**Who needs it**
Cleaning contractors who look after shops and corridors. Their staff are few and the floors must be wet-cleaned daily, often with customers about.

**Product**
A self-driving floor scrubber that sweeps, scrubs and dries hard floors in one pass. We sell 2,000 a year.

**Cleaning**
- At least 700 m² an hour, before overlap
- Swept and dried path at least 430 mm wide, at least 300 mm of it scrubbed
- 10 kg of clean water on board; dirty water kept apart
- One hour's work per charge, on 24 V, with 544 W of motors

**Where it goes**
- Through a 600 mm gap; no taller than 800 mm, so that staff see over it
- Turns on the spot in a 700 mm aisle
- Slopes of 2% under its own control, also standing without power
- Floors that dip 3 mm under the scrubbing tool
- Wet floors, grit and detergent

**Safety**
- Sees people and low obstacles, and slows before it reaches them; any touch stops it
- Stops short of a step down
- Emergency stop to ISO 13850

**Handling**
- At most 65 kg without water, so that two people can load it into a van
- Filled and emptied at a sink; nothing lifted in that daily job over 16 kg
- Daily care by one person without tools
- Can be pushed by hand when it has no power

**Cost**
- Factory cost at most €3,500, with tooling that 2,000 a year can carry

**Design reasoning**

**What the brief asks of the machine**

At 0.5 m/s a 480 mm path gives 0.48 × 0.5 × 3,600 = 864 m²/h, so I need neither more speed nor more width. With water the robot weighs about 66 kg, or 647 N. A 2% slope pulls it back with 13 N. I estimate 50 N of drag with the tools down, still to be measured, so the wheels must push about 63 N.

Two other cases size the structure: somebody leaning on the front, and the robot being laid on its back for cleaning underneath.

**Turning between shelves**

Two driven wheels on one axle near the middle let the robot turn about its own centre. With the axle 150 mm further back, the front corners would swing at about 440 mm and need an 880 mm aisle. With the axle in the middle, the tail's rounded corners reach furthest of the hard parts. They sweep a 317 mm radius, or 634 mm of aisle.

**Seeing low things under a tall body**

A lidar on the lid would scan above 700 mm and miss crates, stools and chair legs. I hang it in a slot between z 232 and 298 mm. In side view the body becomes a C, joined by a column at the rear.

The two tanks stand side by side above the slot, with both mouths under the lid. Stacked, the lower one's mouth would lie under the upper tank.

The C puts bending into the column. About 25 kg hangs 200 mm ahead of it, and a person may lean with 300 N at 360 mm: 49 + 108 = 157 N m. Two 2 mm uprights, 88 mm deep at the slot, have a section modulus of about 5,160 mm³, which gives 30 MPa in S235. The loads on runners and back rests when the robot is laid down have still to be worked out.

**Drive and grip**

Each wheel has a 60 W motor with a 36:1 gearbox, rated 5.5 N m. Two of them push 2 × 5.5 / 0.0635 = 173 N against the 63 N needed. The wheel's load goes through its own 17 mm stainless axle in two 6003 bearings, and the gearbox supplies only torque.

The castors are sprung at about 100 N each, so the driven wheels keep most of the weight on uneven floors.

Without supply, relays short the motors through resistors: 173 N at 0.5 m/s. Ignoring drag, the robot stops in 66 × 0.5 / 346 = 95 mm. That takes a grip of at least 173 / (647 - 200) = 0.39, to be measured on a wet floor; with less, the drop sensors must look further ahead. A release button opens the resistor loops for pushing by hand. I leave out a holding brake to save cost, so drag must hold the robot on the slope. An expected 20 N against 13 N is too thin: both drives need spring-applied brakes, with a hand release within reach of whoever pushes. Whether they go into the 20 mm between the motors must be checked.

**Scrubbing and catching litter**

Two disc brushes covering 330 mm would take 165 mm of length and need a separate sweeper ahead. A 70 × 330 mm roller scrubs and throws litter into a hopper behind it. Two 100 mm side brushes widen the swept path to 480 mm.

A 100 W motor drives the roller through a 16:48 toothed belt at 800 rpm and 1.1 N m. With a head of about 5 kg and 10 N of spring, friction of 0.4 takes 60 × 0.4 × 0.035 = 0.84 N m.

The hood is a sawn aluminium extrusion, because its section is the same along its length. Only its ends, with their bearing seats, are die-cast.

**Lifting and floating**

Vertical slides would collect grit. Head and squeegee each hang on two parallel yokes, 70 mm long, with polymer bushes. Over the 21 mm lift the tool moves only 0.8 mm fore and aft.

A 200 N self-locking actuator pulls on a slotted clevis. At work its pin stands free in the slot, so the head can sink 4 mm and rise 9 mm, and the squeegee 9 mm either way. With the head sunk, the hopper's lip is still 3 mm off the floor.

**Water and air**

A pump lays 120 ml/min, or 7.2 L in an hour, so 10 kg of water outlasts the charge. A 300 W blower draws dirty water from between two curved rubber blades into the left tank, where a float shuts the air off.

The tanks are rotomoulded in HDPE from one shared mould; blow-moulding tools would cost more than 4,000 tanks a year justify. A steel handle with a grip over each tank ties them together. They drop onto spigots in a moulded well, which also catches spills.

**Making 2,000 a year**

- Frame: laser-cut, bent steel, welded or screwed. It needs no costly tools.
- Covers, well and lid: injection moulded in ABS and PC-ABS, about 3 mm thick, with draft. Most screws enter from inside or in sunk seats.
- Squeegee body and belt housing: die-cast, then drilled or bored where they must fit.
- Axles and spindle: turned stainless bar.
- Bought: motors, actuators, castors, battery, blower, sensors, drivers and computer.

The same moulded roller guides the squeegee along walls and carries the robot when it is tipped.

**Battery, cables and hoses**

The 24 V, 31 Ah pack is 57 mm thick and lies under the slot's floor. It leaves through the slot, 64 mm high above the hatch's seat and 59 mm between the side covers' edges. Hoses and cables pass down the rear column, so nothing crosses the lidar's view. Lines forward run above the roof or below the deck. The moving tools have slack in their cables, and the suction hose bends with the squeegee.

**Building and servicing**

The welded base takes the drives, brush head, squeegee lift and castors. Bumper carrier, pump, deck and battery follow, then uprights, shelf, cameras and electronics. Covers, blower and well come next, then tanks and lid, squeegee, rear covers, bumper shell and wheels. Plugged holes in the well lead a driver to the white covers' screws.

For hopper and roller, the tanks come out, two knobs free the squeegee, and the robot tips back over four rollers. I estimate that 70 N at the extended handle starts it, still to be tested.

**Check against the brief**

- Area rate: met, 864 m²/h before overlap.
- Path: met, 480 mm swept, 478 mm dried, 330 mm scrubbed. The outer 75 mm on each side is only swept and dried.
- Water: met for 10 kg clean, in a tank of about 247 × 163 × 272 mm inside, or 11 L, with dirty water apart. The recovery tank signals full from about 8 L and shuts at about 9 L, so at the pump's full 150 ml/min, or 9 L in an hour, a run that recovers nearly everything would end early. The controller slows the pump to 120 ml/min: 0.12 × 60 = 7.2 L. Whether that still wets the floor enough is to be tested.
- One hour on 24 V with 544 W: to be tested. Electronics and pump add about 35 W, and the 600 Wh of a 25 Ah pack would leave little for ageing. To last when worn to 80%, the pack needs (544 + 35) / 0.8 / 24 = 30.2, so it has 31 Ah. That leaves 31 × 24 × 0.8 - 579 = 16 W for the coils of the drives' brakes.
- Gap and height: met, about 495 mm over the mop and 703 mm over the lid.
- 700 mm aisle: met by the hard parts at 634 mm, and with 15 mm switching edges at 2 × (317 + 15) = 664 mm; met by the mop at 2 × 340 = 680 mm. Its loose ends would reach a 405 mm radius and brush the shelves, so the pad is cut to a 340 mm radius.
- Slope: the motors are strong enough, 173 N against 63 N. Grip on a wet floor is to be tested. Standing without power: missed, until a brake is found that fits between the motors, and a way for its release to reach the hand.
- 3 mm dips: met with a new roller, 4 mm. One worn by more than 1 mm falls short, so the head needs more travel, or the roller must be changed by then.
- People and obstacles: to be tested, ahead and behind. The bumper trips within 2 mm but has only 5 mm of travel, so the sensors must have slowed the robot to a crawl. Behind, people can step onto the track along which the robot backs, so two ultrasonic pairs look out of the rear door, 370 mm up. Whether they also see a bag or a crate set down there is to be tested. The controller therefore backs at no more than 0.05 m/s, from which the robot stops in 0.05 × 0.1 + 66 × 0.05 / 346 = 0.0145 m, reaction included. Of the 15 mm of the tail's switching edge that leaves almost nothing for its own trip travel, so this speed must come down once the edge is chosen.
- Any touch stops it: missed. The bumper feels only the front, below 235 mm; overhang, flanks and tail feel nothing. Soft switching edges must cover these and the bumper, whose last 3 mm only stop 0.003 / (0.1 + 66 / 346) = 0.01 m/s. At 15 mm deep on front and tail, to suit the aisle, and 6 mm on the flanks, to stay inside the guide rollers, they stop at most 0.05 and 0.02 m/s by the same sum, so crawl and turns near people must be slower. How the edges run past the sensors' windows, the wheels and the slot has to be worked out.
- Step down: missed where only one drive wheel meets it, otherwise to be tested. Forward, sensors look 170 mm ahead of the front castor, against 95 mm of braking and 50 mm for a 0.1 s reaction. Those ahead of the drive wheels give only 105 mm. They must look further, since slowing to 0.105 / (0.1 + 66 / 346) = 0.36 m/s would cut the area rate to 622 m²/h. No drop sensor looks behind, so the robot may back only along its own track.
- ISO 13850: two-channel stop provided; to be tested. The button still needs a yellow background.
- Wet floors, grit and detergent: to be tested. Wheel and roller bearings are sealed, and the frame is painted.
- Mass: met, 56 kg against 65, which leaves 9 kg for the missing brakes and edges.
- Daily lift: met if the dirty water is emptied before clean water goes in, about 14 kg: 10 of water, 2.6 of tanks, about 1 of handle and fittings.
- Care by one person without tools: missed. No tools are needed, but the robot must be laid down to empty a 0.4 L hopper. Whether one person can do that safely is to be tested; it is the clumsiest job. Hopper and roller must come out while it stands, for which room has to be found.
- Pushing by hand: to be tested; with the brakes released I expect 20 N with the tools up, and 50 N if power fails while they are down.
- Cost: not costed. Parts, assembly and the tooling's share must be added up against €3,500. The untooled frame, shared tank mould, extruded hood and bought drives serve it.
- Volume: the processes suit 2,000 a year.

**Open points**

- The model below lacks the drives' brakes with their hand release, the soft switching edges, drop sensors that look far enough ahead of the drive wheels, the stop button's yellow background, and the way out for hopper and roller while the robot stands.
- All of them, and the tests and checks still open, hold up its release.

design.py (build123d, millimetres) builds the pieces and their assembly, and ends with product, the parts list, where each made piece names the folder of its shop programs. Its other words: bodies: what moves as one, the first standing still; joins: how the copies of a body hold; joints: a tree, each at 0 in the pose drawn; stops: copies that meet at the end of a range; loops: pins that close a linkage; couples: gears, screws, belts and cables; followers: pushed along until they touch; rolls: how it runs on the floor; springs: their two ends; cables: drawn only; order: each copy with the way it comes from, and how far; show: about six seconds of the product at work; along: threaded on before the wire is fixed; slings: cloth or cord fast to two bodies; carries: the load of its use; yearly: how many are made in a year; spec: the ratings, loads, sizes and flows of such a product; drives: what moves each axis; tools: tool points with their payload. Part 1 of 6:

FILE: design.py
"""Autonomous floor scrubber robot. x forward, y left, z up; the origin is on the floor under the middle of the drive axle."""

import math
from bisect import bisect
from functools import cache

from build123d import *


# ---------------------------------------------------------------- skin
WALL = 3  # of every moulded cover
DRAFT = 1  # degrees
SEAM = 1  # gap between two covers
SQUEEZE = 0.45  # on the radius, where rubber grips or seals
CAST_R = 0.8  # inside corners of die castings
BEARING_PRESS = 0.01  # on the diameter of a fixed outer ring: M7
FRONT, REAR, HALF = 238, -234, 236
LEAN_FROM, LEAN_TO, LEAN = 380, 675, 19.5  # the upper body leans in by LEAN between these heights
REAR_HALF, REAR_R = 231, 30
WHITE_PLAN = ((FRONT, 0), (236, 204, 54), (60, HALF, 500), (REAR, REAR_HALF))  # half plans: x, y, corner radius
DARK_PLAN = ((FRONT, 0), (236, 222, 60), (20, HALF, 800), (REAR, REAR_HALF))
WHITE_SEAM_X, WHITE_REAR_X, BELT_SEAM_X, SIDE_REAR_X, HOOD_FRONT_X = 130, -115, 100, -203, -118
# way round from the nose; top edge; swoosh: height, depth, ramp; crease; lower edge: height, inset
WHITE_LINES = (
    (0, 655, 440, 0, 25, 387, 372, 13),
    (150, 655, 440, 0, 25, 389, 374, 13),
    (185, 656, 442, 0, 25, 394, 378, 13),
    (215, 657, 464, 1, 26, 407, 386, 11),
    (243, 659, 523, 3, 28, 426, 397, 9),
    (269, 661, 572, 3.5, 22, 440, 406, 8.5),
    (297, 664, 598, 3.5, 14, 450, 415, 9),
    (360, 671, 622, 3.5, 9, 462, 432, 9),
    (428, 675, 637, 2, 7, 466, 446, 6),
    (470, 675, 644, 0, 7, 468, 453, 4),
    (545, 674, 650, 0, 7, 471, 465, 2),
)
# way round from the nose; top edge: height, inset; crease; lower edge: height, inset
BELT_LINES = (
    (0, 371, 14, 353, 293, 4),
    (155, 373, 14, 354, 293, 4),
    (195, 378, 17, 358, 294, 4),
    (225, 385, 19, 364, 294, 3),
    (256, 396, 20, 376, 295, 2),
    (306, 414, 16, 398, 296, 1),
    (336, 423, 13, 410, 297, 1),
    (372, 432, 10, 421, 297, 0),
    (436, 445, 7, 435, 297, 0),
    (552, 464, 4, 452, 297, 0),
    (575, 468, 4, 454, 297, 0),
    (660, 469, 4, 454, 297, 0),
)
SKIRT_Z, DECK_Z, DECK_HALF, DECK_FRONT_X = 20, 232, 193, 191
SLOT_BACK_X, ROOF_Z = -108, 298
ARCH_R, TRIM_HALF, BUMPER_GAP = 70, 19, (5, 12)
REAR_SKIRT_Z, DOOR_Z, HOOD_Z, HOOD_SEAM_Z, HOOD_TOP_Z = 76, (298, 589), 470, 627, 720
SHIELD = ((0, 439), (104, 466), (115, 560), (119, 654), (50, 665), (0, 665))  # half outlines: y, z
SHIELD_MOUTH = ((0, 449), (97, 474), (106, 560), (111, 640), (50, 651), (0, 651))
SHIELD_BACK = ((0, 480), (74, 496), (80, 560), (82, 604), (40, 606), (0, 606))
SHIELD_FLOOR = ((231, 440), (215, 528), (218, 572), (196, 606), (196, 680))  # x, z
LIGHT_V = ((0, 402), (104, 457), (104, 466), (0, 439))
CORNER_LENS = ((192, 607, 5), (177, 594, 3), (174, 545, 80), (151, 471, 4), (159, 450, 3), (168, 450, 3), (197, 546, 100))
LENS_CREASES = (((178, 595), (150, 573), (176, 570)), ((164, 451), (156, 429), (159, 452)))  # y, z: root, tip, and where the hollow beside it fades
FINGER_NOTCH = (180, 170, 652)  # x, y and z of the dips under the lid's corners
CAMERA_Z, CAMERA_SIZE, CAMERA_RIM, TOP_CAMERA_Z, TOP_CAMERA_SIZE = 550, (162, 29), 2, 629, (20, 26)
BEZEL_RIDGE = ((572, 1.2, 0.2), (606, 7, 1.3), (614, 7, 1.3))  # above the stereo camera: z, half width at its root, height
DISC_AT, DISC_D, DISC_EYE = (-62, 387), 92, (-4, 5)
SONAR_Z, SONAR_WINDOW, SONAR_PITCH, SONAR_WAYS = 324, (62, 36), 25, (0, 202, 292)  # way round from the nose
SONAR_SIZE, SLEEVE_L, WINDOW_DRAFT = (49, 24), 18, 4.5
TAIL_SONAR = (90, 370)  # y, z of the pairs in the rear door
SIDE_PLUG = (6, 655)
BUMPER_FRONT, BUMPER_CORNER, BUMPER_DRAFT, BUMPER_SEAM_Y = 240, 36, 0.6, 207
BUMPER_SCREWS = ((-180, 213), (0, 213), (180, 213), (-73, 33), (73, 33))  # y, z
BUMPER_SIDE_SCREW = (101, 126)  # x, z
NOSE_PANEL = (-15, 15, 33, 55)  # the seam on the low boss: y and z, from and to
LID_REAR_X, LID_CROWN, LID_HEIGHT = -111, (-35, 703, 1700), 26  # crown: x and z of its summit, radius
LID_WINDOW, GRIP_SIZE = (-85, 168, 166, 24), (22, 124)  # window: x from, x to, half width, radius
HINGE_AT, HINGE_Y, HINGE_W, LID_OPEN = (-114, 699), 165, 40, 131
SCREEN_X, SCREEN_SIZE = 0, (100, 165)

# ---------------------------------------------------------------- where the covers meet the frame
CHEEK_Y, PLATE, SHEET, BEND_R = 192, 3, 2, 3
UPRIGHT_Y = CHEEK_Y + PLATE
UPRIGHT_OUT = UPRIGHT_Y + SHEET
UPRIGHT_REAR_X, FRONT_BULKHEAD_X, REAR_BULKHEAD_X, SHELF_FRONT_X = -200, 188, -109, 206
DISC_RIM = HALF - UPRIGHT_OUT - 0.5
BOSS_D, PILOT_D, SMALL_BOSS_D, SMALL_PILOT_D = 9, 3.8, 6, 2.3
SIDE_BOSSES, SIDE_LOW_BOSS = ((-170, 255), (-170, 430), (60, 400)), (-90, 60)  # x, z
PANEL_BOSSES = ((-48, 500), (-48, 630), (95, 470), (95, 625))
DISC_BOSSES = tuple((DISC_AT[0] + 14 * s, DISC_AT[1] + 28 * s) for s in (1, -1))  # the lower one is reached from the rear bay
FACE_BOSSES = tuple((y, z) for y in (-140, 140) for z in (450, 620))  # y, z
BEZEL_BOSSES = tuple((s * y, z) for s in (-1, 1) for y, z in ((66, 588), (60, 500)))
BELT_BOSSES = tuple((y, 325) for y in (-134, -45, 45, 134))
REAR_SCREW_Y, REAR_SCREWS = 178, {"cover": (182, 275), "door": (330, 560), "hood": (606, 634)}
REST_Z, REST_H, REST_SEAT = 440, 20, 6  # the rubber rests on the door, and the floor under their screws' heads
DECK_SCREWS = ((80, -110), (80, 110))
DECK_SEAT_Z = 224
LID_SEAT_Z, LID_BOSSES = 676, tuple((x, y) for x in (-50, 110) for y in (-179, 179))
LID_STOPS = ((90, -197), (90, 197))
HINGE_SEAT_Z, HINGE_BOSSES = 684, tuple((-97, s * HINGE_Y + dy) for s in (-1, 1) for dy in (-12, 12))
GRIP_SEAT_Z, GRIP_SCREWS, SCREEN_SEAT_Z = 681, (-45, 45), 690
SCREEN_BOSSES = tuple((SCREEN_X + x, y) for x in (-40, 40) for y in (-91, 91))
STOP_BUTTON, POWER_BUTTON, BRAKE_RELEASE, CHARGE_SOCKET = (0, 628), (-55, 628), (55, 628), (-79, 266)  # y, z
HANDLE_X, HANDLE_Y, HANDLE_TOP, ROD_D, SCOOP = -135, 80, 696, 16, (-173, 50)  # the scoop for the fingers: x, half width

# ---------------------------------------------------------------- frame
FLOOR_Z, FLOOR_X, FLOOR_GAP = 135, (-212, 39), (-146, 82)  # the gap, for the squeegee's lift: from x, half width
TOP_Z, TOP_REAR_X, APRON_X, APRON_HALF, APRON_Z, APRON_FOOT_Z = DECK_SEAT_Z - PLATE, 48, 207, 150, 112, 30
UPRIGHT_BOLTS = ((-180, 180), (-180, 208), (-80, 180), (-80, 208))  # x, z
SHELF_Z, SHELF_BOLTS = ROOF_Z + SHEET, ((-85, 320), (20, 320), (110, 320))
FRONT_BOLTS, REAR_BOLTS = ((170, 425), (170, 495)), ((-128, 380), (-128, 500), (-128, 620))
UPRIGHT_TOP_Z = 648
CLINCH = {3: (4.2, 6.3, 1.5), 4: (5.4, 7.9, 2), 5: (6.4, 8.7, 2)}  # clinch nuts: hole, across, high
ROOF_SCREWS = tuple((x, y) for x in (-75, 150) for y in (-175, 175))
CARRIER_X, BUMPER_TRAVEL = 222, 5
# The bumper floats on its pins with 1 mm of play: it rocks about the upper, the lower or the far pair, and a switch, halfway up, trips within 2 mm at any height
BUMPER_GUIDES, BUMPER_SWITCHES = tuple((y, z) for y in (-100, 100) for z in (45, 195)), ((-132, 120), (132, 120))  # y, z
BUFFERS = tuple((s * y, z) for s in (-1, 1) for y, z in ((81, 51), (135, 195)))  # the lower ones back the screws beside the nose
YOKE_BUSH, BUMPER_BUSH = (6, 8), (7, 9)  # bore, diameter
BATTERY_X, BATTERY_SIZE, BATTERY_PLAY, BATTERY_SOCKET_UP = -27, (140, 300, 57), 0.7, 35  # low enough to leave through the lidar slot
WEBBING, WEBBING_GROOVE = (25, 1.2), (26, 1.5)  # the pack's lifting strap, and the groove that it lies in: wide, thick
PAD_T, PAD_GAP, PAD_Y, HATCH_Z = 8, 5.5, 133, DECK_Z + 2  # foam, free and squeezed; the hatch lies on a coaming
BATTERY_Z = HATCH_Z - PAD_GAP - BATTERY_SIZE[2]
RUNNER_Y, TILT_ROLLERS = 120, ((-160, 27), (-236, 85))  # x and z of heel and tail
HATCH_SCREWS = tuple((BATTERY_X + dx, y) for dx in (-53, 53) for y in (-172, 172))
FLOOR_WAY, DRAIN_WAY, SCREEN_WAY, FLOOR_WAY_D, WAY_D = (-122, 20), (-126, -100), (-165, -115), 22, 14  # cable ways: x, y in the floor and the drip tray
BULKHEAD_WAYS, EYE_AT = ((0, 368), (0, 619)), (DISC_AT[0] + DISC_EYE[0], DISC_AT[1] + DISC_EYE[1])  # y, z in the rear bulkhead; x, z in the upright

# ---------------------------------------------------------------- wheels
WHEEL_D, WHEEL_W, WHEEL_Y, RIM_D, CAP_D, HUB_L, SPOKES = 127, 36, 200, 112, 31, 26, 6
AXLE_Z = WHEEL_D / 2
GEAR_RATIO, MOTOR_Y, GEARBOX_Y, HOUSING_Y = 36, 10, 88, 146
HOUSING_D, HOUSING_L, SPIGOT_D, DRIVE_PCD, SEAL_D = 62, CHEEK_Y - HOUSING_Y, 38, 51, 30
AXLE_BEARING = (17, 35, 10)  # 6003
AXLE_Y, AXLE_STEPS = 149, ((17, 11), (21, 31), (17, 52), (14, 76))  # diameter, up to
AXLE_FLATS, AXLE_BORE, AXLE_PIN, AXLE_PIN_AT = 11, (10, 23), (4, 20), 15
HUB_D, HUB_SEAT, HUB_GROOVE, HUB_PLAY = 22, 1, (20, 11, 13), 0.04  # the steel hub: where it starts in the wheel; its groove: diameter, from, to
CASTOR_X, CASTOR_H, CASTOR_D, CASTOR_TRAIL = (194, -140), 68, 50, 12

# ---------------------------------------------------------------- brush head
ROLLER_X, ROLLER_D, ROLLER_L = 104, 70, 330
ROLLER_Z = ROLLER_D / 2
HOOD_HALF, HOOD_R, HOOD_ROOF, HOOD_TOP, HOOD_REAR, END_T = 168, 39, 31, 47, -70, 4  # from the roller's axis
HOOD_TAIL, HOOD_NOTCH_Y, HOOD_NOTCH_R = -80, 133, 7  # the roof runs on over the hopper, and is notched for the gearboxes
DEFLECTOR = ((-23, HOOD_ROOF + 1), (-31, 22.5), (-38, 28), (-38, HOOD_ROOF + 1))  # the ridge behind the roller turns litter into the hopper
HOOD_FLANGE, HOOD_PORTS = 8, ((40, 19), (-38, 36), (-62, 36))
THUMB_PORTS = HOOD_PORTS[:2]  # ahead of the cheek, where fingers reach
END_DOWELS, END_DOWEL_D = (HOOD_PORTS[2], (8, 42.5)), 3.1  # they locate the end plate, which slips over them
DRIP_AT, DRIP_D, DRIP_HOLES = (46.5, -4), 6, 9
CASTOR_RELIEF = 22  # half width: behind the front castor, the hood's lip is cut back to the drip tube's axis
BELT_PITCH, BELT_W, TEETH, BELT_CENTRES, BELT_SET = 3, 9, (16, 48), 78, 1  # HTD 255-3M-9
CASE_R, CASE_SEAM, COVER_TOP, COVER_BOSS = 29, 16, 30, 37  # from the hood's end
CASE_RAISED = (1.5, 0.5)  # the housing's foot, outside and inside, so that it lies no lower than the hopper's lip
CASE_SCREWS = tuple((s * 25.5, z) for s in (-1, 1) for z in (-21, BELT_CENTRES + 21))
CASE_DOWELS = ((-32, 62), (32, 62))
BRUSH_BEARING, BRUSH_BEARING_Y, BRUSH_SEAL = (10, 26, 8), (5, 26), (10, 18, 4)  # 6000
END_PLAY = 0.3  # behind the second bearing of a pair
BRUSH_MOTOR, BRUSH_MOTOR_PCD = (57, 84), 38
SPINDLE_Y, SPINDLE_STEPS = 151, ((8, 16), (10, 30), (13, 31), (10, 51))  # diameter, up to
SPINDLE_FLAT, KEY_FLOOR, KEY, KEY_AT = 3, 3.2, (3, 10), 37  # distances from the axis; key width and length
IDLER_STEPS, IDLER_SEAL, ROLLER_BORE = ((10, 8), (13, 17), (19.9, 32), (11.65, 36)), (13, 26, 5), 20  # bearing, seal, plug, the spring's spigot
IDLER_SPRING = (14, 1.2, 14)  # outside, wire, fitted: it holds the roller on its dog, and takes up a roller that is 2.5 too long or short
O_RING, O_GROOVE, O_RING_AT = (16, 2), (16.6, 2.6), 24  # bore and cord; the groove's root and width
END_SEAT = IDLER_SEAL[2] + 1 + BRUSH_BEARING[2]  # depth of the end plate's bore
HOPPER_X, HOPPER_HALF, HOPPER_Z, HOPPER_POST = (24, 65), 160, (9, 65), (51, 90)  # 0.4 L up to the sill
HOPPER_STEP = (36, 132)  # x, y: its ends are narrower, to pass the gearboxes
HOPPER_WALL, SILL_Z, LIP_HALF, LIP_BARB, LIP_JAW = 1.5, 48, 147, 0.8, 10
LIP_TOE, LIP_KNEE = (80, 7), (67, 18, 35)  # the lip follows the bristles at 2 mm; its toe is 3 off the floor when the head has sunk as far as it can
WEDGE, WEDGE_Z, WEDGE_PLAY = (9, 2, 20), (-8, -4), 0.5  # the hopper's guides: half width at root and tip, length
MAGNET_T, MAGNET_PITCH, KEEPER = 5, 26, (18, 2)
KEEPER_Z = ROLLER_Z + HOOD_ROOF - MAGNET_T
SIDE_BRUSH_AT, SIDE_BRUSH_D, SIDE_FOOT_Z, SIDE_ARM_Y, SIDE_PCD = (192, 190), 100, 42, 166, 24
SIDE_ARM_BOLTS = (-9, 9)

# ---------------------------------------------------------------- lifts
LIFT, LINK, LINK_GAP, BRACKET_Y, YOKE_Y = 21, 70, 28, 69, 70.5
LINK_ANGLE = math.degrees(math.asin(LIFT / 2 / LINK))  # the yokes lie level at half lift
LINK_RUN = LINK * math.cos(math.radians(LINK_ANGLE))
HEAD_PIVOT, SQUEEGEE_PIVOT = (194, 108), (-126, 88)  # x and z of the lower yoke's pivot on the frame
HEAD_SEAT_Z, SQUEEGEE_SEAT_Z = ROLLER_Z + HOOD_TOP, 40
HEAD_BOLTS = tuple((x, y) for x in (101, 125) for y in (-42, 42))
HEAD_LIFTER, SQUEEGEE_LIFTER = (113, 0), (-196, -44)
PIN_D, SLOT_FOOT, TOP_PIN = 5, 11, 14  # pins from their clevises' seats
STROKES, LIFTER_DEAD = (25, 30), 52  # head and squeegee: each actuator runs from end switch to end switch; its closed length is its stroke and so much
SINKS, RISE = tuple(stroke - LIFT for stroke in STROKES), 9  # at work, with its rod right out, a tool follows the floor so far down and up
LOW_PIN = tuple(SLOT_FOOT + sink + RISE for sink in SINKS)
LIFTER_L = tuple(LIFTER_DEAD + stroke + LIFT for stroke in STROKES)  # pin to pin, as the tool meets the floor
CLEVIS_GAP, OVER_PIN, SPRING_L = 11, 7, 40
BRIDGE_Z = SQUEEGEE_SEAT_Z + PLATE + LOW_PIN[1] + LIFTER_L[1] + TOP_PIN

# ---------------------------------------------------------------- squeegee and mop
BOWS = {"front": (-204, 1400), "rear": (-238, 660)}  # the body's faces, which close in toward its tips: x at the middle, radius
BODY_HALF, CHANNEL_HALF, BLADE_HALF, STRAP_HALF, TOE = 231, 220.5, 239, 234, (227, 7)  # the toes shut the tips: from y, down to z
SQUEEGEE_Z, BLADE_T, BLADE_H, STRAP_T, STRAP_Z = (12, 34), 3, 35, 1, (15, 33)
BLADE_BOLTS, BLADE_BOLT_Z, BLADE_TAP = {"front": (-170, -65, 65, 170), "rear": (-195, -85, 85, 195)}, 23, 11  # y
BLADE_NOTCHES, NOTCH_HALF = 8, 185
KNOB_Y, GUIDE_Y, GUIDE_D = 45, 225, 38
EAR_R, EAR_TURN, EAR_SIZE = 309, 42, (26, 14)
# Two castors carry weight, spring and suction once the blades have folded by 1.8; a shim less lowers worn blades
SUPPORT_AT, SUPPORT_D, SUPPORT_H, SUPPORT_TRAIL, SHIM, SHIMS = (-167, 88), 25, 35, 9, (6.4, 12, 1.6), 2
HOSE_D, PORT_D, PORT_BORE, PORT_TOP = 32, 28, 23, 64
MOP_R = 340  # from the robot's middle, so that the pad clears the shelves as it turns
# y; front and rear edges; underside; top in front and behind
MOP_ROWS = ((0, -256, -352, 0, 40, 16), (120, -247, -340, 0, 40, 16), (190, -234, -326, 1, 40, 20), (222, -228, -324, 6, 40, 38), (245, -232, -322, 12, 38, 44), (256, -250, -310, 19, 32, 38))

# ---------------------------------------------------------------- tanks, water and air
TANK_X, TANK_Y, TANK_SIZE, TANK_Z, TANK_WALL, TANK_R = 43, 92.5, (260, 181), (372, 652), 4, 28
FLUTES, FLUTE = (-40, 40), (44, 10, 8, 18)  # they stiffen the long sides against suction: wide at the mouth and at the floor, deep, radius
TANK_MOUTH, MOUTH_D, TANK_PORTS, SEAL_HOLE, PIPE_D = 56, 104, ((-74, -24), (-74, 24)), 38, 32  # from a tank's middle; the mouth is clear of the pipes
TANK_NUTS = tuple((x, y) for x in (-55, 9) for y in (-67, 67))  # far apart, and close to the long walls that carry the water
TANK_GRIP_X, TANK_GRIP_HALF, TANK_GRIP_H = (-44, -8), (53, 45), 28  # one over each tank; half its span at foot and top
TANK_VENT, MOUTH_NOTCH = (-90, 0), (22, MOUTH_D + 8, 3.5)  # the notches: wide, over both, radius
TANK_EDGE, TANK_PARTING = 9, TANK_Z[1] - TANK_Z[0] - 15
# A magnet float swings on each tank's rear wall, and a Hall switch on the well sees it while it is down: clean water gone, or recovery tank in place and not yet full
LEVELS, FLOAT_ARM, FLOAT_SWING, FLOAT_SIZE, FLOAT_HOLE = ((-TANK_Y, 392), (TANK_Y, 575)), 40, 50, (26, 16), 14  # y, z of the floats when down
GASKET, CAP_SEAT = (MOUTH_D + 10.5, MOUTH_D + 22, 5), 3.4  # the caps squeeze their gaskets down to CAP_SEAT
WELL_WALL, WELL_PLAY, WELL_FLOOR_Z, WELL_TOP_Z, SPIGOT_L = 3, 4, 367, 655, 18
ACCESS_D = 14  # plugged holes in the well lead a driver to the covers' screws, once the tanks are out
ELBOW_R, ELBOW_DROP, CUFF, HOSE_BENDS = 20, 22, (36, 35), (50, 34)  # a cuff's diameter and length; radii of the suction hose and of the formed air hose
DOCK_D, DOCK_BORE, DOCK_H = 26, 22, 16  # the spigots stand up from the well's floor, into the tanks' seals
SEAL_FUNNEL, SEAL_FLANGE = WELL_PLAY + 1, 4  # a seal's lead-in on the radius, and the flange that it lies in
DRAIN_AT, DRAIN_Z, CUP_D = (-50, -92), 352, 13.2
TRAY_X, TRAY_HALF, TRAY_RIM, WIPER_HOLE = (-182, -85), 207, 8, 19  # the well's flange runs on over the electronics, as a drip tray
WELL_FEET = tuple((x, y) for x in (15, 120) for y in (-150, 150))
SUCTION_PORT, AIR_PORT = ((TANK_X + x, TANK_Y + y) for x, y in TANK_PORTS)
WATER_PORT = (TANK_X + TANK_PORTS[0][0], -TANK_Y + TANK_PORTS[0][1])
BLOWER_AT, BLOWER_D, BOBBIN_H, BLOWER_H, BOBBIN_PCD = (-165, AIR_PORT[1]), 104, 15, 108, 76
EXHAUST_Z, EXHAUST, EXHAUST_FLANGE = 226, (64, 56), 10
PUMP_AT, VALVE_AT = (-172, -118), (-172, -168)
PUMP_SCREWS, VALVE_SCREWS = ((-28, -24), (28, -24), (-28, 24), (28, 24)), ((-19, -9), (19, 9))

# ---------------------------------------------------------------- electronics
LIDAR_X, LIDAR_D, LIDAR_SCREWS = 167, 46, ((-22, -30), (-22, 30), (22, -30), (22, 30))
LIDAR_FLANGE, LIDAR_PLUG = (54, 70, 3), (20, 8)  # it is screwed on from below, and only its plug stands through the shelf
CLIFF_AT, CLIFF_PITCH = (105, 13), 40  # x; distance from the bumper's wall
NOSE_Y, NOSE_BEND_X, NOSE_TILT, NOSE_AT, NOSE_TAB = 89, 200, 24, 17, (30, 60)  # on bent tabs of the shelf: long, wide
BOARD_Z, BOARD_SIZE, BOARD_T, STANDOFF = 505, (124, 190), 1.6, 7
BOARD_HOLES = tuple((u, v) for u in (-56, 56) for v in (-89, 0, 89))
# the control board's connectors
PLUGS = {"supply": (50, 66), "computer": (50, 42), "contactor": (50, 20), "right brush": (50, -20), "right bumper": (50, -37), "right cliff": (50, -54), "head lift": (50, -70),
         "drivers": (-50, 66), "blower": (-50, 42), "squeegee lift": (-50, 20), "left brush": (-50, -20), "left bumper": (-50, -37), "left cliff": (-50, -54), "nose cliffs": (-50, -72),
         "pump": (36, -86), "valve": (20, -86), "light": (4, -86), "sonars": (-14, -86), "clean level": (-34, -86), "charger": (32, 86), "stop": (12, 86), "recovery level": (-20, 86),
         "stop return": (-36, 86), "right tail": (50, 0), "left tail": (-50, 0)}
LIGHT_PLUG = (0, -19)
LIGHT_BOARD, LIGHT_HOLES, LIGHT_Z, SPACER = ((0, -32), (102, 18), (102, 36), (0, 0)), ((-52, 6), (52, 6)), 432, 30
BAY_Y = 143
# y, z, width, height, depth
UNITS = {"Computer": (-BAY_Y, 565, 84, 120, 42), "Wheel driver": (BAY_Y, 565, 84, 120, 32), "Brush driver": (BAY_Y, 435, 70, 80, 28), "Fuse box": (-BAY_Y, 435, 84, 80, 40)}
FUSE_INLET = (22, 11, 8, 24)  # the XT90 socket in the fuse box's underside: wide, thick, deep; from the bulkhead
HANDLE_Z, HANDLE_TRAVEL = (375, 650), 220
HANDLE_SCREWS = tuple((s * (HANDLE_Y - 20), z) for s in (-1, 1) for z in (395, 641))
HINGE_SCREWS = tuple((-126, y) for _, y in HINGE_BOSSES)  # x, y


# ================================================================ drawing helpers
SIDES = (-1, 1)
CUT, COMMON = Mode.SUBTRACT, Mode.INTERSECT
X, Y, Z = Vector(1, 0, 0), Vector(0, 1, 0), Vector(0, 0, 1)
CLEAR = {3: 3.4, 4: 4.5, 5: 5.5, 6: 6.6, 8: 9, 10: 10.5}


def tan(degrees):
    return math.tan(math.radians(degrees))


def polar(r, degrees, centre=(0, 0)):
    return centre[0] + r * math.cos(math.radians(degrees)), centre[1] + r * math.sin(math.radians(degrees))


def path(points, closed=True):
    """A wire through corners (u, v) or (u, v, radius)."""
    corners, edges, ends = [Vector(*p[:2]) for p in points], [], []
    for k, p in enumerate(points):
        here = corners[k]
        if len(p) < 3 or not p[2]:
            ends.append((here, None, here))
            continue
        a, b = (corners[k - 1] - here).normalized(), (corners[(k + 1) % len(points)] - here).normalized()
        half = math.radians(a.get_angle(b)) / 2
        run = p[2] / math.tan(half)
        ends.append((here + a * run, here + (a + b).normalized() * p[2] * (1 / math.sin(half) - 1), here + b * run))
    for k, (start, middle, end) in enumerate(ends):
        if middle is not None:
            edges.append(Edge.make_three_point_arc(start, middle, end))
        following = ends[(k + 1) % len(ends)][0]
        if (closed or k + 1 < len(ends)) and (following - end).length > 1e-6:
            edges.append(Edge.make_line(end, following))
    return Wire(edges)


def outline(points, plane=Plane.XY):
    return plane * Face(path(points))


def both(half, axis=0):
    """A whole outline from its half; axis is the coordinate that changes sign."""
    other = [tuple(-v if k == axis else v for k, v in enumerate(p)) for p in reversed(half) if p[axis]]
    return [*half, *other]


def rect(u0, u1, v0, v1, r=0):
    return [(u0, v0, r), (u1, v0, r), (u1, v1, r), (u0, v1, r)]


def grown(points, by):
    """The outline moved outward by so much."""
    turn = math.copysign(1, sum(a[0] * b[1] - b[0] * a[1] for a, b in zip(points, [*points[1:], points[0]])))
    out = []
    for k, p in enumerate(points):
        a, b = (Vector(*p[:2]) - Vector(*points[k - 1][:2])).normalized(), (Vector(*points[(k + 1) % len(points)][:2]) - Vector(*p[:2])).normalized()
        move = Vector(a.Y + b.Y, -a.X - b.X) * (turn * by / (1 + a.dot(b)))
        convex = math.copysign(1, a.cross(b).Z * turn)
        out.append((p[0] + move.X, p[1] + move.Y, max(p[2] + convex * by, 0.5) if len(p) > 2 and p[2] else 0))
    return out


def at_x(x):
    """The plane with (u, v) = (y, z)."""
    return Plane.YZ.offset(x)


def at_y(y):
    """The plane with (u, v) = (x, z)."""
    return Plane.XZ.offset(-y)


def at_z(z):
    return Plane.XY.offset(z)


def prism(points, axis, start, end, mode=Mode.ADD):
    """An outline extruded along x, y or z."""
    plane, way = {"x": (at_x, (1, 0, 0)), "y": (at_y, (0, 1, 0)), "z": (at_z, (0, 0, 1))}[axis]
    return extrude(outline(points, plane(start)), end - start, dir=way, mode=mode)


def drafted(points, start, end, draft=DRAFT, mode=Mode.ADD, plane=at_z):
    """An outline at start that narrows toward end."""
    return loft([outline(points, plane(start)), outline(grown(points, -abs(end - start) * tan(draft)), plane(end))], ruled=True, mode=mode)


def bent(line, t):
    """The section of a sheet t thick that lies to the left of a line; corners of the line are bends."""
    near, far = [], []
    for k, p in enumerate(line):
        ways = [(Vector(*b) - Vector(*a)).normalized() for a, b in zip(line, line[1:])]
        a, b = ways[max(k - 1, 0)], ways[min(k, len(ways) - 1)]
        move, turn = Vector(-a.Y - b.Y, a.X + b.X) * (t / (1 + a.dot(b))), a.cross(b).Z
        radii = (0, 0) if abs(turn) < 1e-9 else (BEND_R + t, BEND_R) if turn > 0 else (BEND_R, BEND_R + t)
        near.append((*p, radii[0]))
        far.append((p[0] + move.X, p[1] + move.Y, radii[1]))
    return near + far[::-1]


def stepped(sizes, lead=0.5):
    """The half profile of a shaft from its (diameter, up to) steps, with a lead-in at each end."""
    points, z = [(0, 0), (sizes[0][0] / 2 - lead, 0)], lead
    for d, end in sizes:
        points += [(d / 2, z), (d / 2, end)]
        z = end
    return [*points[:-1], (d / 2, z - lead), (d / 2 - lead, z), (0, z)]


def ring(bore, d, z0, z1, mode=Mode.ADD):
    return turned(rect(bore / 2, d / 2, z0, z1), mode=mode)


def block(x0, x1, y0, y1, z0, z1, r=0, mode=Mode.ADD):
    return prism(rect(x0, x1, y0, y1, r), "z", z0, z1, mode)


def hexagon(across, z=0):
    return outline([polar(across / math.sqrt(3), 30 + 60 * k) for k in range(6)], at_z(z))


def sector(point, r0, r1, half, z):
    """A piece of a ring, half degrees to each side; point turns (radius, angle) into (x, y)."""
    near, far = [(*point(r0, a), z) for a in (-half, 0, half)], [(*point(r1, a), z) for a in (half, 0, -half)]
    return Face(Wire([Edge.make_three_point_arc(*near), Edge.make_line(near[2], far[0]), Edge.make_three_point_arc(*far), Edge.make_line(far[2], near[0])]))


def circle_of(d, count, first=0):
    return [polar(d / 2, first + 360 * k / count) for k in range(count)]


def turned(profile, at=(0, 0, 0), way=(0, 0, 1), mode=Mode.ADD):
    """A profile of (radius, height) revolved about the line through at."""
    frame = Plane(at, z_dir=way)
    return revolve(outline(profile, Plane(at, frame.x_dir, -frame.y_dir)), Axis(at, way), mode=mode)


def peg(at, way, d, length, end_d=None, mode=Mode.ADD):
    return turned([(0, 0), (d / 2, 0), ((end_d or d) / 2, length), (0, length)], at, way, mode)


def holes(places, way, d, depth, point=False):
    """Holes from each place along way; point: blind, with the drill's cone."""
    frames = [Plane(Vector(p), z_dir=way) for p in places]
    profile = [(0, 0), (d / 2, 0), (d / 2, depth), (0, depth + 0.3 * d * point)]
    add([Solid.revolve(outline(profile, Plane(f.origin, f.x_dir, -f.y_dir)), 360, Axis(f.origin, way)) for f in frames], mode=CUT)


def reach(solid, at, way):
    """How far a ray from at runs before it meets the solid."""
    return min(d for p, _ in solid.find_intersection_points(Axis(at, way)) if (d := (p - Vector(at)).dot(Vector(way))) > 0)


def core_pin(at, way, d, depth):
    """A moulded pilot hole, with its draft."""
    peg(at, way, d, depth, d - 2 * depth * tan(0.6), CUT)


def bosses(shell, seats, way, d=BOSS_D, pilot=PILOT_D):
    """Cored screw bosses that run from their seats along way into the shell's wall."""
    for seat in seats:
        length = reach(shell, seat, way)
        peg(seat, way, d, length + WALL / 2, d + 1.3 * (length + WALL / 2) * tan(DRAFT))
        core_pin(seat, way, pilot, length - 0.5)


def curve(table, s):
    """The row of a table at s, on curves that pass through its rows and never overshoot them."""
    k = min(max(bisect([row[0] for row in table], s) - 1, 0), len(table) - 2)
    rate = lambda i: [(v - u) / (table[i + 1][0] - table[i][0]) for u, v in zip(table[i], table[i + 1])]
    slope = lambda i: [0] * len(table[0]) if i == 0 else rate(i - 1) if i == len(table) - 1 else [2 * p * q / (p + q) if p * q > 0 else 0 for p, q in zip(rate(i - 1), rate(i))]
    h = table[k + 1][0] - table[k][0]
    t = (s - table[k][0]) / h
    return [(1 + 2 * t) * (1 - t) ** 2 * a + t * (1 - t) ** 2 * h * p + t * t * (3 - 2 * t) * b + t * t * (t - 1) * h * q for a, b, p, q in zip(table[k], table[k + 1], slope(k), slope(k + 1))][1:]


def steps(first, last, count):
    return [first + (last - first) * k / (count - 1) for k in range(count)]


def pointing(at, way, x_dir=None):
    """The place of a piece whose own z points along way."""
    return Plane(origin=at, x_dir=x_dir, z_dir=way).location


# ================================================================ skin
def lean(z):
    return LEAN * max((z - LEAN_FROM) / (LEAN_TO - LEAN_FROM), 0) ** 1.6


@cache
def plan_wire(plan):
    return path(plan, closed=False)


def station(plan, s):
    """The point s round the plan from the nose (negative: to the right), and the outward normal there."""
    wire = plan_wire(plan)
    p, t = wire.position_at(abs(s) / wire.length), wire.tangent_at(abs(s) / wire.length)
    side = math.copysign(1, s)
    return Vector(p.X, side * p.Y), Vector(t.Y, -side * t.X) if s else Vector(1, 0)


def way_to(plan, x):
    """How far round the plan its side passes x."""
    low, high = 0, plan_wire(plan).length
    while high - low > 1e-6:
        middle = (low + high) / 2
        low, high = (middle, high) if station(plan, middle)[0].X > x else (low, middle)
    return low


def standing(plan, s, square_behind):
    """Turns (inset, z) into a point of the upright section at s. Behind square_behind, sections lie square across the robot."""
    p, out = station(plan, s)
    if p.X < square_behind:
        out = Vector(0, math.copysign(1, s))
    return lambda inset, z: p - out * inset + Vector(0, 0, z)


def section(runs):
    """A closed wire: runs of two points are lines, longer ones curves; lines close the gaps."""
    edges = []
    for run, following in zip(runs, [*runs[1:], runs[0]]):
        edges.append(Edge.make_line(*run) if len(run) == 2 else Edge.make_spline(run, parameters=list(range(len(run)))))
        if (run[-1] - following[0]).length > 1e-6:
            edges.append(Edge.make_line(run[-1], following[0]))
    return Wire(edges)


def white_section(s):
    top, swoosh, depth, ramp, crease, edge, inset = curve(WHITE_LINES, abs(s))
    point = standing(WHITE_PLAN, s, WHITE_SEAM_X + 12)

    def face(d):
        soft = depth / 4 * bool(d)  # the inside is smoother, so that the core draws
        upper = [point(lean(z) + d + soft, z) for z in steps(top, swoosh, 3)]
        hollow = [point(lean(z) + (depth - soft) * k + d, z) for z, k in zip(steps(swoosh - ramp, crease + 1.4 * d, 3), (1, 0.5, 0))]
        return [upper, hollow, [hollow[-1], point(lean(edge) + inset + 1.2 * d, edge + d * tan(DRAFT))]]

    return section(face(0) + [run[::-1] for run in reversed(face(WALL))])


@cache
def white_front_skin():
    end = way_to(WHITE_PLAN, WHITE_SEAM_X + SEAM / 2)
    return Solid.make_loft([white_section(s) for s in steps(-end, end, 49)])


def shield_opening():
    return grown(both([*LIGHT_V[:2], *SHIELD[1:4], (SHIELD[3][0], 680)]), 0.3)


def crease(root, tip, fade):
    """A step in the white face that runs out from a corner lens, with the shallow hollow beside it."""
    def on_face(p, depth):
        return Vector(FRONT + 5 - reach(white_front_skin(), (FRONT + 5, *p), -X) - depth, *p)

    wires = []
    for k in steps(0, 0.9, 4):
        edge, far = (Vector(*p) + (Vector(*tip) - Vector(*p)) * k for p in (root, fade))
        floor, near = (on_face((edge.X, edge.Y), depth) for depth in (1.3 * (1 - k), -2))
        lip = near + (near - on_face((far.X, far.Y), -2)).normalized() * 0.8
        wires.append(Wire.make_polygon([floor, lip, on_face((far.X, far.Y), -0.6)]))
    return Solid.make_loft(wires, True)


def make_white_front():
    """The white face between the side seams, open for the shield and the corner lenses."""
    with BuildPart() as front:
        add(white_front_skin())
        prism(shield_opening(), "x", FRONT_BULKHEAD_X, FRONT + 5, CUT)
        x, y, z = FINGER_NOTCH
        for side in SIDES:
            drafted(grown([(side * y, z, r) for y, z, r in CORNER_LENS], 1), 175, FRONT + 5, mode=CUT, plane=at_x)
            prism([(side * (y - 8), z + 8), (side * y, z), (side * HALF, z), (side * HALF, z + 20), (side * (y - 8), z + 20)], "x", x, FRONT, CUT)
            add([crease(*((side * u, v) for u, v in corners)) for corners in LENS_CREASES], mode=CUT)
        bosses(white_front_skin(), [(FRONT_BULKHEAD_X, y, z) for y, z in FACE_BOSSES], (1, 0, 0))
    return front.part


@cache
def make_corner_lens_left():
    """A milky strip that lies a little below the white face."""
    with BuildPart() as lens:
        add(white_front_skin().moved(Pos(-1, 0, 0)))
        drafted(grown(CORNER_LENS, 0.92), 175, FRONT + 5, mode=COMMON, plane=at_x)
    return lens.part


def make_corner_lens_right():
    return mirror(make_corner_lens_left(), Plane.XZ)


def make_light_guide():
    """The V under the shield."""
    with BuildPart() as guide:
        add(white_front_skin())
        prism(shield_opening(), "x", FRONT_BULKHEAD_X, FRONT + 5, COMMON)
        prism(both([(0, LIGHT_V[3][1] - 0.1), (LIGHT_V[2][0], LIGHT_V[2][1] - 0.1), (130, LIGHT_V[2][1] - 0.1), (130, 700), (0, 700)]), "x", FRONT_BULKHEAD_X, FRONT + 5, CUT)
    return guide.part


@cache
def make_side_panel_left():
    ways = steps(way_to(WHITE_PLAN, WHITE_SEAM_X - SEAM / 2), way_to(WHITE_PLAN, WHITE_REAR_X), 17)
    skin = Solid.make_loft([white_section(s) for s in ways])
    with BuildPart() as panel:
        add(skin)
        bosses(skin, [(x, UPRIGHT_OUT, z) for x, z in PANEL_BOSSES], (0, 1, 0))
        dimple = (SIDE_PLUG[0], HALF + 5, SIDE_PLUG[1])
        peg(dimple, (0, -1, 0), 14, reach(skin, dimple, (0, -1, 0)) + 1.2, 9, CUT)
    return panel.part


def make_side_panel_right():
    return mirror(make_side_panel_left(), Plane.XZ)


def bezel_body(d):
    """The shield, less its recess, d below the show face."""
    heights = steps(420, 680, 6)
    face = [Vector(FRONT - 0.5 - lean(z) - d, -HALF, z) for z in heights]
    slab = Solid.extrude(Face(section([face, [Vector(170, -HALF, heights[-1]), Vector(170, -HALF, heights[0])]])), (0, 2 * HALF, 0))
    with BuildPart() as recess:
        loft([outline(grown(both(SHIELD_MOUTH), 0.8 * d + 3), at_x(FRONT + 2 - 0.6 * d)), outline(grown(both(SHIELD_BACK), 0.8 * d), at_x(192 - 0.6 * d - 1))], ruled=True)
        floor = [(x - 1.1 * d, z) for x, z in SHIELD_FLOOR]
        ridge = lambda y, back: outline([(x - back * (z < CAMERA_Z - 40), z) for x, z in floor] + [(260, 680), (260, 440)], at_y(y))
        loft([ridge(-125, 7), ridge(0, 0), ridge(125, 7)], ruled=True, mode=COMMON)
    return slab - recess.part


def floor_x(z):
    """The middle of the shield's recess at height z."""
    (x0, z0), (x1, z1) = next(pair for pair in zip(SHIELD_FLOOR, SHIELD_FLOOR[1:]) if z <= pair[1][1])
    return x0 + (x1 - x0) * (z - z0) / (z1 - z0)


def make_bezel():
    with BuildPart() as posts:
        for y, z in BEZEL_BOSSES:
            peg((FRONT_BULKHEAD_X, y, z), (1, 0, 0), BOSS_D, 45, BOSS_D + 1)
        add(bezel_body(WALL / 2), mode=COMMON)
    with BuildPart() as bezel:
        add(bezel_body(0))
        prism(both(SHIELD), "x", 180, FRONT + 5, COMMON)
        add(bezel_body(WALL), mode=CUT)
        shell = bezel.part
        add(posts.part)
        for y, z in BEZEL_BOSSES:
            core_pin((FRONT_BULKHEAD_X, y, z), (1, 0, 0), PILOT_D, reach(shell, (FRONT_BULKHEAD_X, y, z), (1, 0, 0)) - 1)
        w, h = CAMERA_SIZE
        prism(rect(-w / 2, w / 2, CAMERA_Z - h / 2, CAMERA_Z + h / 2, 8), "x", 200, FRONT, CUT)
        (x0, z0), (x1, z1) = SHIELD_FLOOR[1:3]
        facet = Plane((floor_x(CAMERA_Z), 0, CAMERA_Z), Y, (z1 - z0, 0, x0 - x1))
        drafted(grown(rect(-w / 2, w / 2, -h / 2, h / 2, 8), CAMERA_RIM + 1), 1, -CAMERA_RIM - 0.5, 45, CUT, facet.offset)  # the window's bevelled rim
        loft([outline([(floor_x(z) - 1, -half), (floor_x(z) + high, 0), (floor_x(z) - 1, half)], at_z(z)) for z, half, high in BEZEL_RIDGE], ruled=True)
        w, h = TOP_CAMERA_SIZE
        prism(rect(-w / 2, w / 2, TOP_CAMERA_Z - h / 2, TOP_CAMERA_Z + h / 2, 2), "x", 180, FRONT, CUT)
    return bezel.part


def belt_points(s, d):
    """(inset, z) of the dark belt's top edge, crease and lower edge, d below the show face."""
    top, inset, crease, edge, tuck = curve(BELT_LINES, abs(s))
    return [(inset + 1.35 * d, top), (d, crease - 0.3 * d), (tuck + d, edge + d * tan(DRAFT))]


def sonar_frames():
    """Each ultrasonic window: z points out of the belt, x runs along it."""
    ways = sorted({side * s for s in SONAR_WAYS for side in SIDES})
    frames = []
    for s in ways:
        p, out = station(DARK_PLAN, s)
        frames.append(Plane(p + Vector(0, 0, SONAR_Z), Vector(0, 0, 1).cross(out), out))
    return frames


def tail_frames():
    """The same for the two windows in the rear door, right then left."""
    y, z = TAIL_SONAR
    return [Plane((REAR, side * y, z), -Y, -X) for side in SIDES]


def oval(size, frame, by=0):
    w, h = size[0] / 2 + by, size[1] / 2 + by
    return outline(rect(-w, w, -h, h, h), frame)


@cache
def belt_skin():
    end = way_to(DARK_PLAN, BELT_SEAM_X + SEAM / 2)
    wires = []
    for s in steps(-end, end, 49):
        point = standing(DARK_PLAN, s, WHITE_SEAM_X + 12)
        wires.append(Wire.make_polygon([point(*p) for p in belt_points(s, 0) + belt_points(s, WALL)[::-1]]))
    return Solid.make_loft(wires)


def window(frame, out=2, by=0):
    """A sonar's window, which widens outward."""
    return Solid.make_loft([oval(SONAR_WINDOW, frame.offset(d), by + d * tan(WINDOW_DRAFT)).outer_wire() for d in (-SLEEVE_L, out)], True)


def make_belt(side_windows=True):
    """The dark band that carries the ultrasonic pairs."""
    with BuildPart() as belt:
        add(belt_skin())
        bosses(belt_skin(), [(SHELF_FRONT_X, y, z) for y, z in BELT_BOSSES], (1, 0, 0))
        add([window(frame) for frame in (sonar_frames() if side_windows else sonar_frames()[1:4])], mode=CUT)
    return belt.part


def side_body(d):
    """The left flank, less the lidar slot, d below the show face; the room inside runs past every open edge."""
    past, wires = bool(d), []
    for x in steps(BELT_SEAM_X - SEAM / 2 + past, SIDE_REAR_X - past, 28):
        s = way_to(DARK_PLAN, x)
        point = standing(DARK_PLAN, s, FRONT)
        top, crease, _ = belt_points(s, d)
        top = [a + 0.1 * past * (a - b) for a, b in zip(top, crease)]
        back = station(DARK_PLAN, s)[0].Y - UPRIGHT_OUT - SEAM + past
        wires.append(Wire.make_polygon([point(*p) for p in (top, crease, (d, SKIRT_Z - past), (back, SKIRT_Z - past), (back, top[1]))]))
    slot = lambda y, back, tip, floor, roof, rise: outline(grown([(150, floor - 2), (back, floor), (tip, roof + rise), (150, roof)], d), at_y(y))
    with BuildPart() as flank:
        add(Solid.make_loft(wires))
        loft([slot(190, SLOT_BACK_X + 4, SLOT_BACK_X + 2, DECK_Z + 4, ROOF_Z - 3, 0), slot(218, SLOT_BACK_X + 3, SLOT_BACK_X, DECK_Z + 3, ROOF_Z - 2, 0),
              slot(229, SLOT_BACK_X, -136, DECK_Z, ROOF_Z - 1, 16), slot(240, SLOT_BACK_X - 6, -170, DECK_Z - 12, ROOF_Z, 30)], ruled=True, mode=CUT)
    return flank.part


@cache
def make_side_cover_left():
    with BuildPart() as cover:
        add(side_body(0))
        add(side_body(WALL), mode=CUT)
        prism(rect(BUMPER_GAP[0], 150, 0, 270), "y", 180, 250, CUT)
        prism([(REAR, 250), (SIDE_REAR_X + 1.3, 250), (SIDE_REAR_X + 0.2, 190), (REAR, 190)], "z", 0, 500, CUT)  # the rear edge's draft
        prism([(-ARCH_R, 0), (-ARCH_R, AXLE_Z + ARCH_R, ARCH_R), (20, AXLE_Z + ARCH_R), (20, 0)], "y", 180, 250, CUT)
        prism([(-105, 0), (-150, REAR_SKIRT_Z, 30), (REAR, REAR_SKIRT_Z), (REAR, 0)], "y", 180, 250, CUT)  # room for the squeegee's end
        seats = [(x, UPRIGHT_OUT, z) for x, z in SIDE_BOSSES] + [(SIDE_LOW_BOSS[0], UPRIGHT_Y, SIDE_LOW_BOSS[1])]
        bosses(cover.part, seats, (0, 1, 0))
    return cover.part


def make_side_cover_right():
    with BuildPart() as cover:
        add(mirror(make_side_cover_left(), Plane.XZ, mode=Mode.PRIVATE))
        peg((DISC_AT[0], -220, DISC_AT[1]), (0, -1, 0), DISC_D - 10, 20, mode=CUT)
    return cover.part


def make_side_disc():
    """The pale boss round the code camera. Built about its axis z, which points out of the right flank; z = 0 is the upright."""
    rim, r = DISC_RIM, DISC_D / 2
    with BuildPart() as disc:
        turned([(0, rim + 2), (r - 8.2, rim + 2), (r - 8, rim), (r, rim), (r - 1, rim + 3.5), (r - 3, rim + 5), (r - 5, rim + 5), (r - 6, rim + 4), (0, rim + 4.5)])
        bosses(disc.part, [(x - DISC_AT[0], z - DISC_AT[1], 0) for x, z in DISC_BOSSES], (0, 0, 1))
        peg((*DISC_EYE, rim - 8), (0, 0, 1), 18, 11, 18.6)
        peg((*DISC_EYE, rim - 8), (0, 0, 1), 14.35, 13, 14.1, CUT)
    return disc.part


def rear_plan(z, d, inset):
    """The plan of the body's tail at height z, d below the show face."""
    return outline(both([(-60, REAR_HALF + 3 - inset - d), (REAR + inset + d, REAR_HALF - inset - d, REAR_R - d)], 1), at_z(z))

def screw_wells(outer, heights):
    """Cups in a rear cover, whose floors lie on the uprights' flanges."""
    for y, z in ((side * REAR_SCREW_Y, z) for side in SIDES for z in heights):
        seat = (UPRIGHT_REAR_X, y, z)
        depth = reach(outer, seat, (-1, 0, 0))
        peg(seat, (-1, 0, 0), 15, depth - WALL / 2, 15 + 2 * depth * tan(DRAFT))
        peg((UPRIGHT_REAR_X - WALL, y, z), (-1, 0, 0), 10, depth, 10 + 2 * depth * tan(DRAFT), CUT)
        peg(seat, (-1, 0, 0), CLEAR[4], WALL, mode=CUT)


def vents(y0, y1, heights):
    add([Solid.extrude(outline(rect(y0, y1, z - 2, z + 2, 2), at_x(REAR - 1)), (20, 0, 0)) for z in heights], mode=CUT)


@cache
def tail_body(d, z0, z1):
    return Solid.make_loft([rear_plan(z, d, lean(z)).outer_wire() for z in steps(z0 - bool(d), z1 + bool(d), 7 if z1 > LEAN_FROM else 2)])


def make_rear_cover():
    """The dark tail under the door. Its face is"""
    heights = (REAR_SKIRT_Z, DOOR_Z[0] - SEAM)
    with BuildPart() as cover:
        add(tail_body(0, *heights))
        add(tail_body(WALL, *heights), mode=CUT)
        prism(rect(-HALF, HALF, 0, 700), "x", SIDE_REAR_X - SEAM, 0, CUT)
        prism(rect(-72, 72, 0, 138, 15), "x", REAR - 1, REAR + 9, CUT)  # for the suction hose and the knobs
        for side in SIDES:  # for the tail rollers
            prism(rect(*sorted((side * (RUNNER_Y - 10), side * (RUNNER_Y + 16))), 0, TILT_ROLLERS[1][1] + 27, 6), "x", REAR - 1, REAR + 9, CUT)
        screw_wells(tail_body(0, *heights), REAR_SCREWS["cover"])
        y, half = BLOWER_AT[1], EXHAUST[0] / 2 - 1
        vents(y - half, y + half, steps(EXHAUST_Z - 25, EXHAUST_Z + 25, 6))  # the exhaust
        vents(y - half, y + half, (160, 170, 180))  # the motor's cooling air
        peg((REAR - 1, *CHARGE_SOCKET), (1, 0, 0), 20.2, 6, mode=CUT)
    return cover.part


def make_rear_door():
    """The pale service door over the electronics. Its face is"""
    with BuildPart() as door:
        add(tail_body(0, *DOOR_Z))
        add(tail_body(WALL, *DOOR_Z), mode=CUT)
        prism(rect(-HALF, HALF, 0, 700), "x", SIDE_REAR_X - SEAM, 0, CUT)
        screw_wells(tail_body(0, *DOOR_Z), REAR_SCREWS["door"])
        for y in (-REAR_SCREW_Y, REAR_SCREW_Y):  # posts lead the rests' load into the uprights
            peg((REAR, y, REST_Z), X, 21, 2.6, 22)
            peg((UPRIGHT_REAR_X, y, REST_Z), -X, 10, UPRIGHT_REAR_X - REAR - 2, 11)
            peg((UPRIGHT_REAR_X, y, REST_Z), -X, CLEAR[4] + 0.7, UPRIGHT_REAR_X - REAR, CLEAR[4], CUT)
        vents(-50, 50, (330, 340, 350, 545, 555, 565))
        add([window(frame) for frame in tail_frames()], mode=CUT)
    return door.part


@cache
def hood_body(d):
    with BuildPart() as hood:
        loft([rear_plan(HOOD_Z - bool(d), d, lean(HOOD_Z) - 0.5), rear_plan(HOOD_TOP_Z, d, lean(LEAN_TO) + 3)], ruled=True)
        prism(grown([(-20, 710), (-158, 696, 90), (-260, 644), (-260, 400), (-20, 400)], -d), "y", -250, 250, COMMON)
        roof = [f for f in hood.faces() if f.normal_at().Z > 0.5]
        edges = [e for f in roof for e in f.edges() if sum(e in g.edges() for g in roof) == 1 and e.center().X < -61]
        fillet(edges, 14 - d)
    return hood.part


def make_hood():
    """The dark cap of the column."""
    with BuildPart() as hood:
        add(hood_body(0))
        add(hood_body(WALL), mode=CUT)
        prism(rect(-HALF, HALF, 0, 730), "x", HOOD_FRONT_X, 0, CUT)
        prism([(REAR - 5, 400), (SIDE_REAR_X, 400), (SIDE_REAR_X, HOOD_Z + 1), (SIDE_REAR_X + 5, DOOR_Z[1] - 6), (SIDE_REAR_X - 1, DOOR_Z[1] + SEAM), (REAR - 5, DOOR_Z[1] + 2 * SEAM)], "y", -250, 250, CUT)
        prism(both([(HOOD_FRONT_X + 1, HANDLE_Y + 16), (HANDLE_X - 15, HANDLE_Y + 15, 6), (HANDLE_X - 15, SCOOP[1] + 4, 4), (*SCOOP, 10)], 1), "z", 670, 710, CUT)  # the stowed handle and the fingers behind it
        for side in SIDES:  # the seam under the cap
            half = reach(hood_body(0), (HOOD_FRONT_X, 0, HOOD_SEAM_Z), Y)
            notch = lambda y: [(side * (y - 0.8), HOOD_SEAM_Z), (side * (y + 1), HOOD_SEAM_Z - 1.5), (side * (y + 1), HOOD_SEAM_Z + 1.5)]
            loft([outline(notch(half + (x - HOOD_FRONT_X) * tan(DRAFT)), at_x(x)) for x in (HOOD_FRONT_X + 1, REAR)], ruled=True, mode=CUT)
        screw_wells(hood_body(0), REAR_SCREWS["hood"])
        for (y, z), d in ((STOP_BUTTON, 22.6), (BRAKE_RELEASE, 22.6), (POWER_BUTTON, 16.6)):
            peg((REAR, y, z), (1, 0, 0), d, 30, mode=CUT)
    return hood.part


def bumper_half(x):
    """Half the bumper's width at x."""
    return HALF - (x - BUMPER_GAP[1]) * tan(BUMPER_DRAFT)


@cache
def bumper_body(d):
    """The bumper with its relief, d below the show face."""
    x, back, low = BUMPER_FRONT, BUMPER_GAP[1] - 5 * bool(d), SKIRT_Z - bool(d)
    plan = lambda front, corner, d: both([(back, bumper_half(back) - d), (front - corner - 0.4 * d, bumper_half(front - corner) - d, 12 - d), (front - d, bumper_half(front) - corner - 0.4 * d, 12 - d)], 1)
    relief = lambda foot, top, x0, x1, mode: loft([outline(grown(foot, d * (0.5 if mode == CUT else -0.5)), at_x(x0 - d)), outline(grown(top, d * (0.5 if mode == CUT else -0.5)), at_x(x1 - d))], ruled=True, mode=mode)
    with BuildPart() as body:
        prism(plan(x, BUMPER_CORNER, d), "z", low, 250)
        prism([(0, 0), (260, 0), (260, DECK_Z - 1 - d), (0, DECK_Z + 3 - d)], "y", -250, 250, COMMON)
        fillet([e for e in body.faces().sort_by(Axis.Z)[-1].edges() if e.center().X > back + 1], 11 - d)
        relief(rect(-108, 108, 134, 260), rect(-92, 92, 148, 250), x + 1, x - 5, CUT)  # the sunken upper panel
        for side in SIDES:
            mirrored = lambda points: [(side * y, z) for y, z in points]
            relief(mirrored([(120, 42), (150, 42), (160, 250), (124, 250)]), mirrored([(126, 50), (144, 50), (153, 250), (131, 250)]), x + 1, x - 6, CUT)  # the channels
        with BuildPart(mode=Mode.PRIVATE) as pads:
            loft([outline(plan(x + 4, BUMPER_CORNER - 1, d + 0.3), at_z(z)) for z in (low, 134 - d / 2)] + [outline(plan(x - 1, BUMPER_CORNER + 2, d + 0.3), at_z(146 - d / 2))], ruled=True)
            prism(rect(185, 260, -250, 250), "z", 0, 200, COMMON)
            prism(both([(x - 12, 158 + d), (x + 10, 172 + d)], 1), "z", 0, 200, CUT)
            prism(rect(150, x - 11.9, -158 - d, 158 + d), "z", 0, 200, CUT)
        add(pads.part)
        relief(rect(-32, 32, 23, 68), rect(-22, 22, 27, 61), x - 1, x + 6, Mode.ADD)  # the low boss on the nose
    return body.part
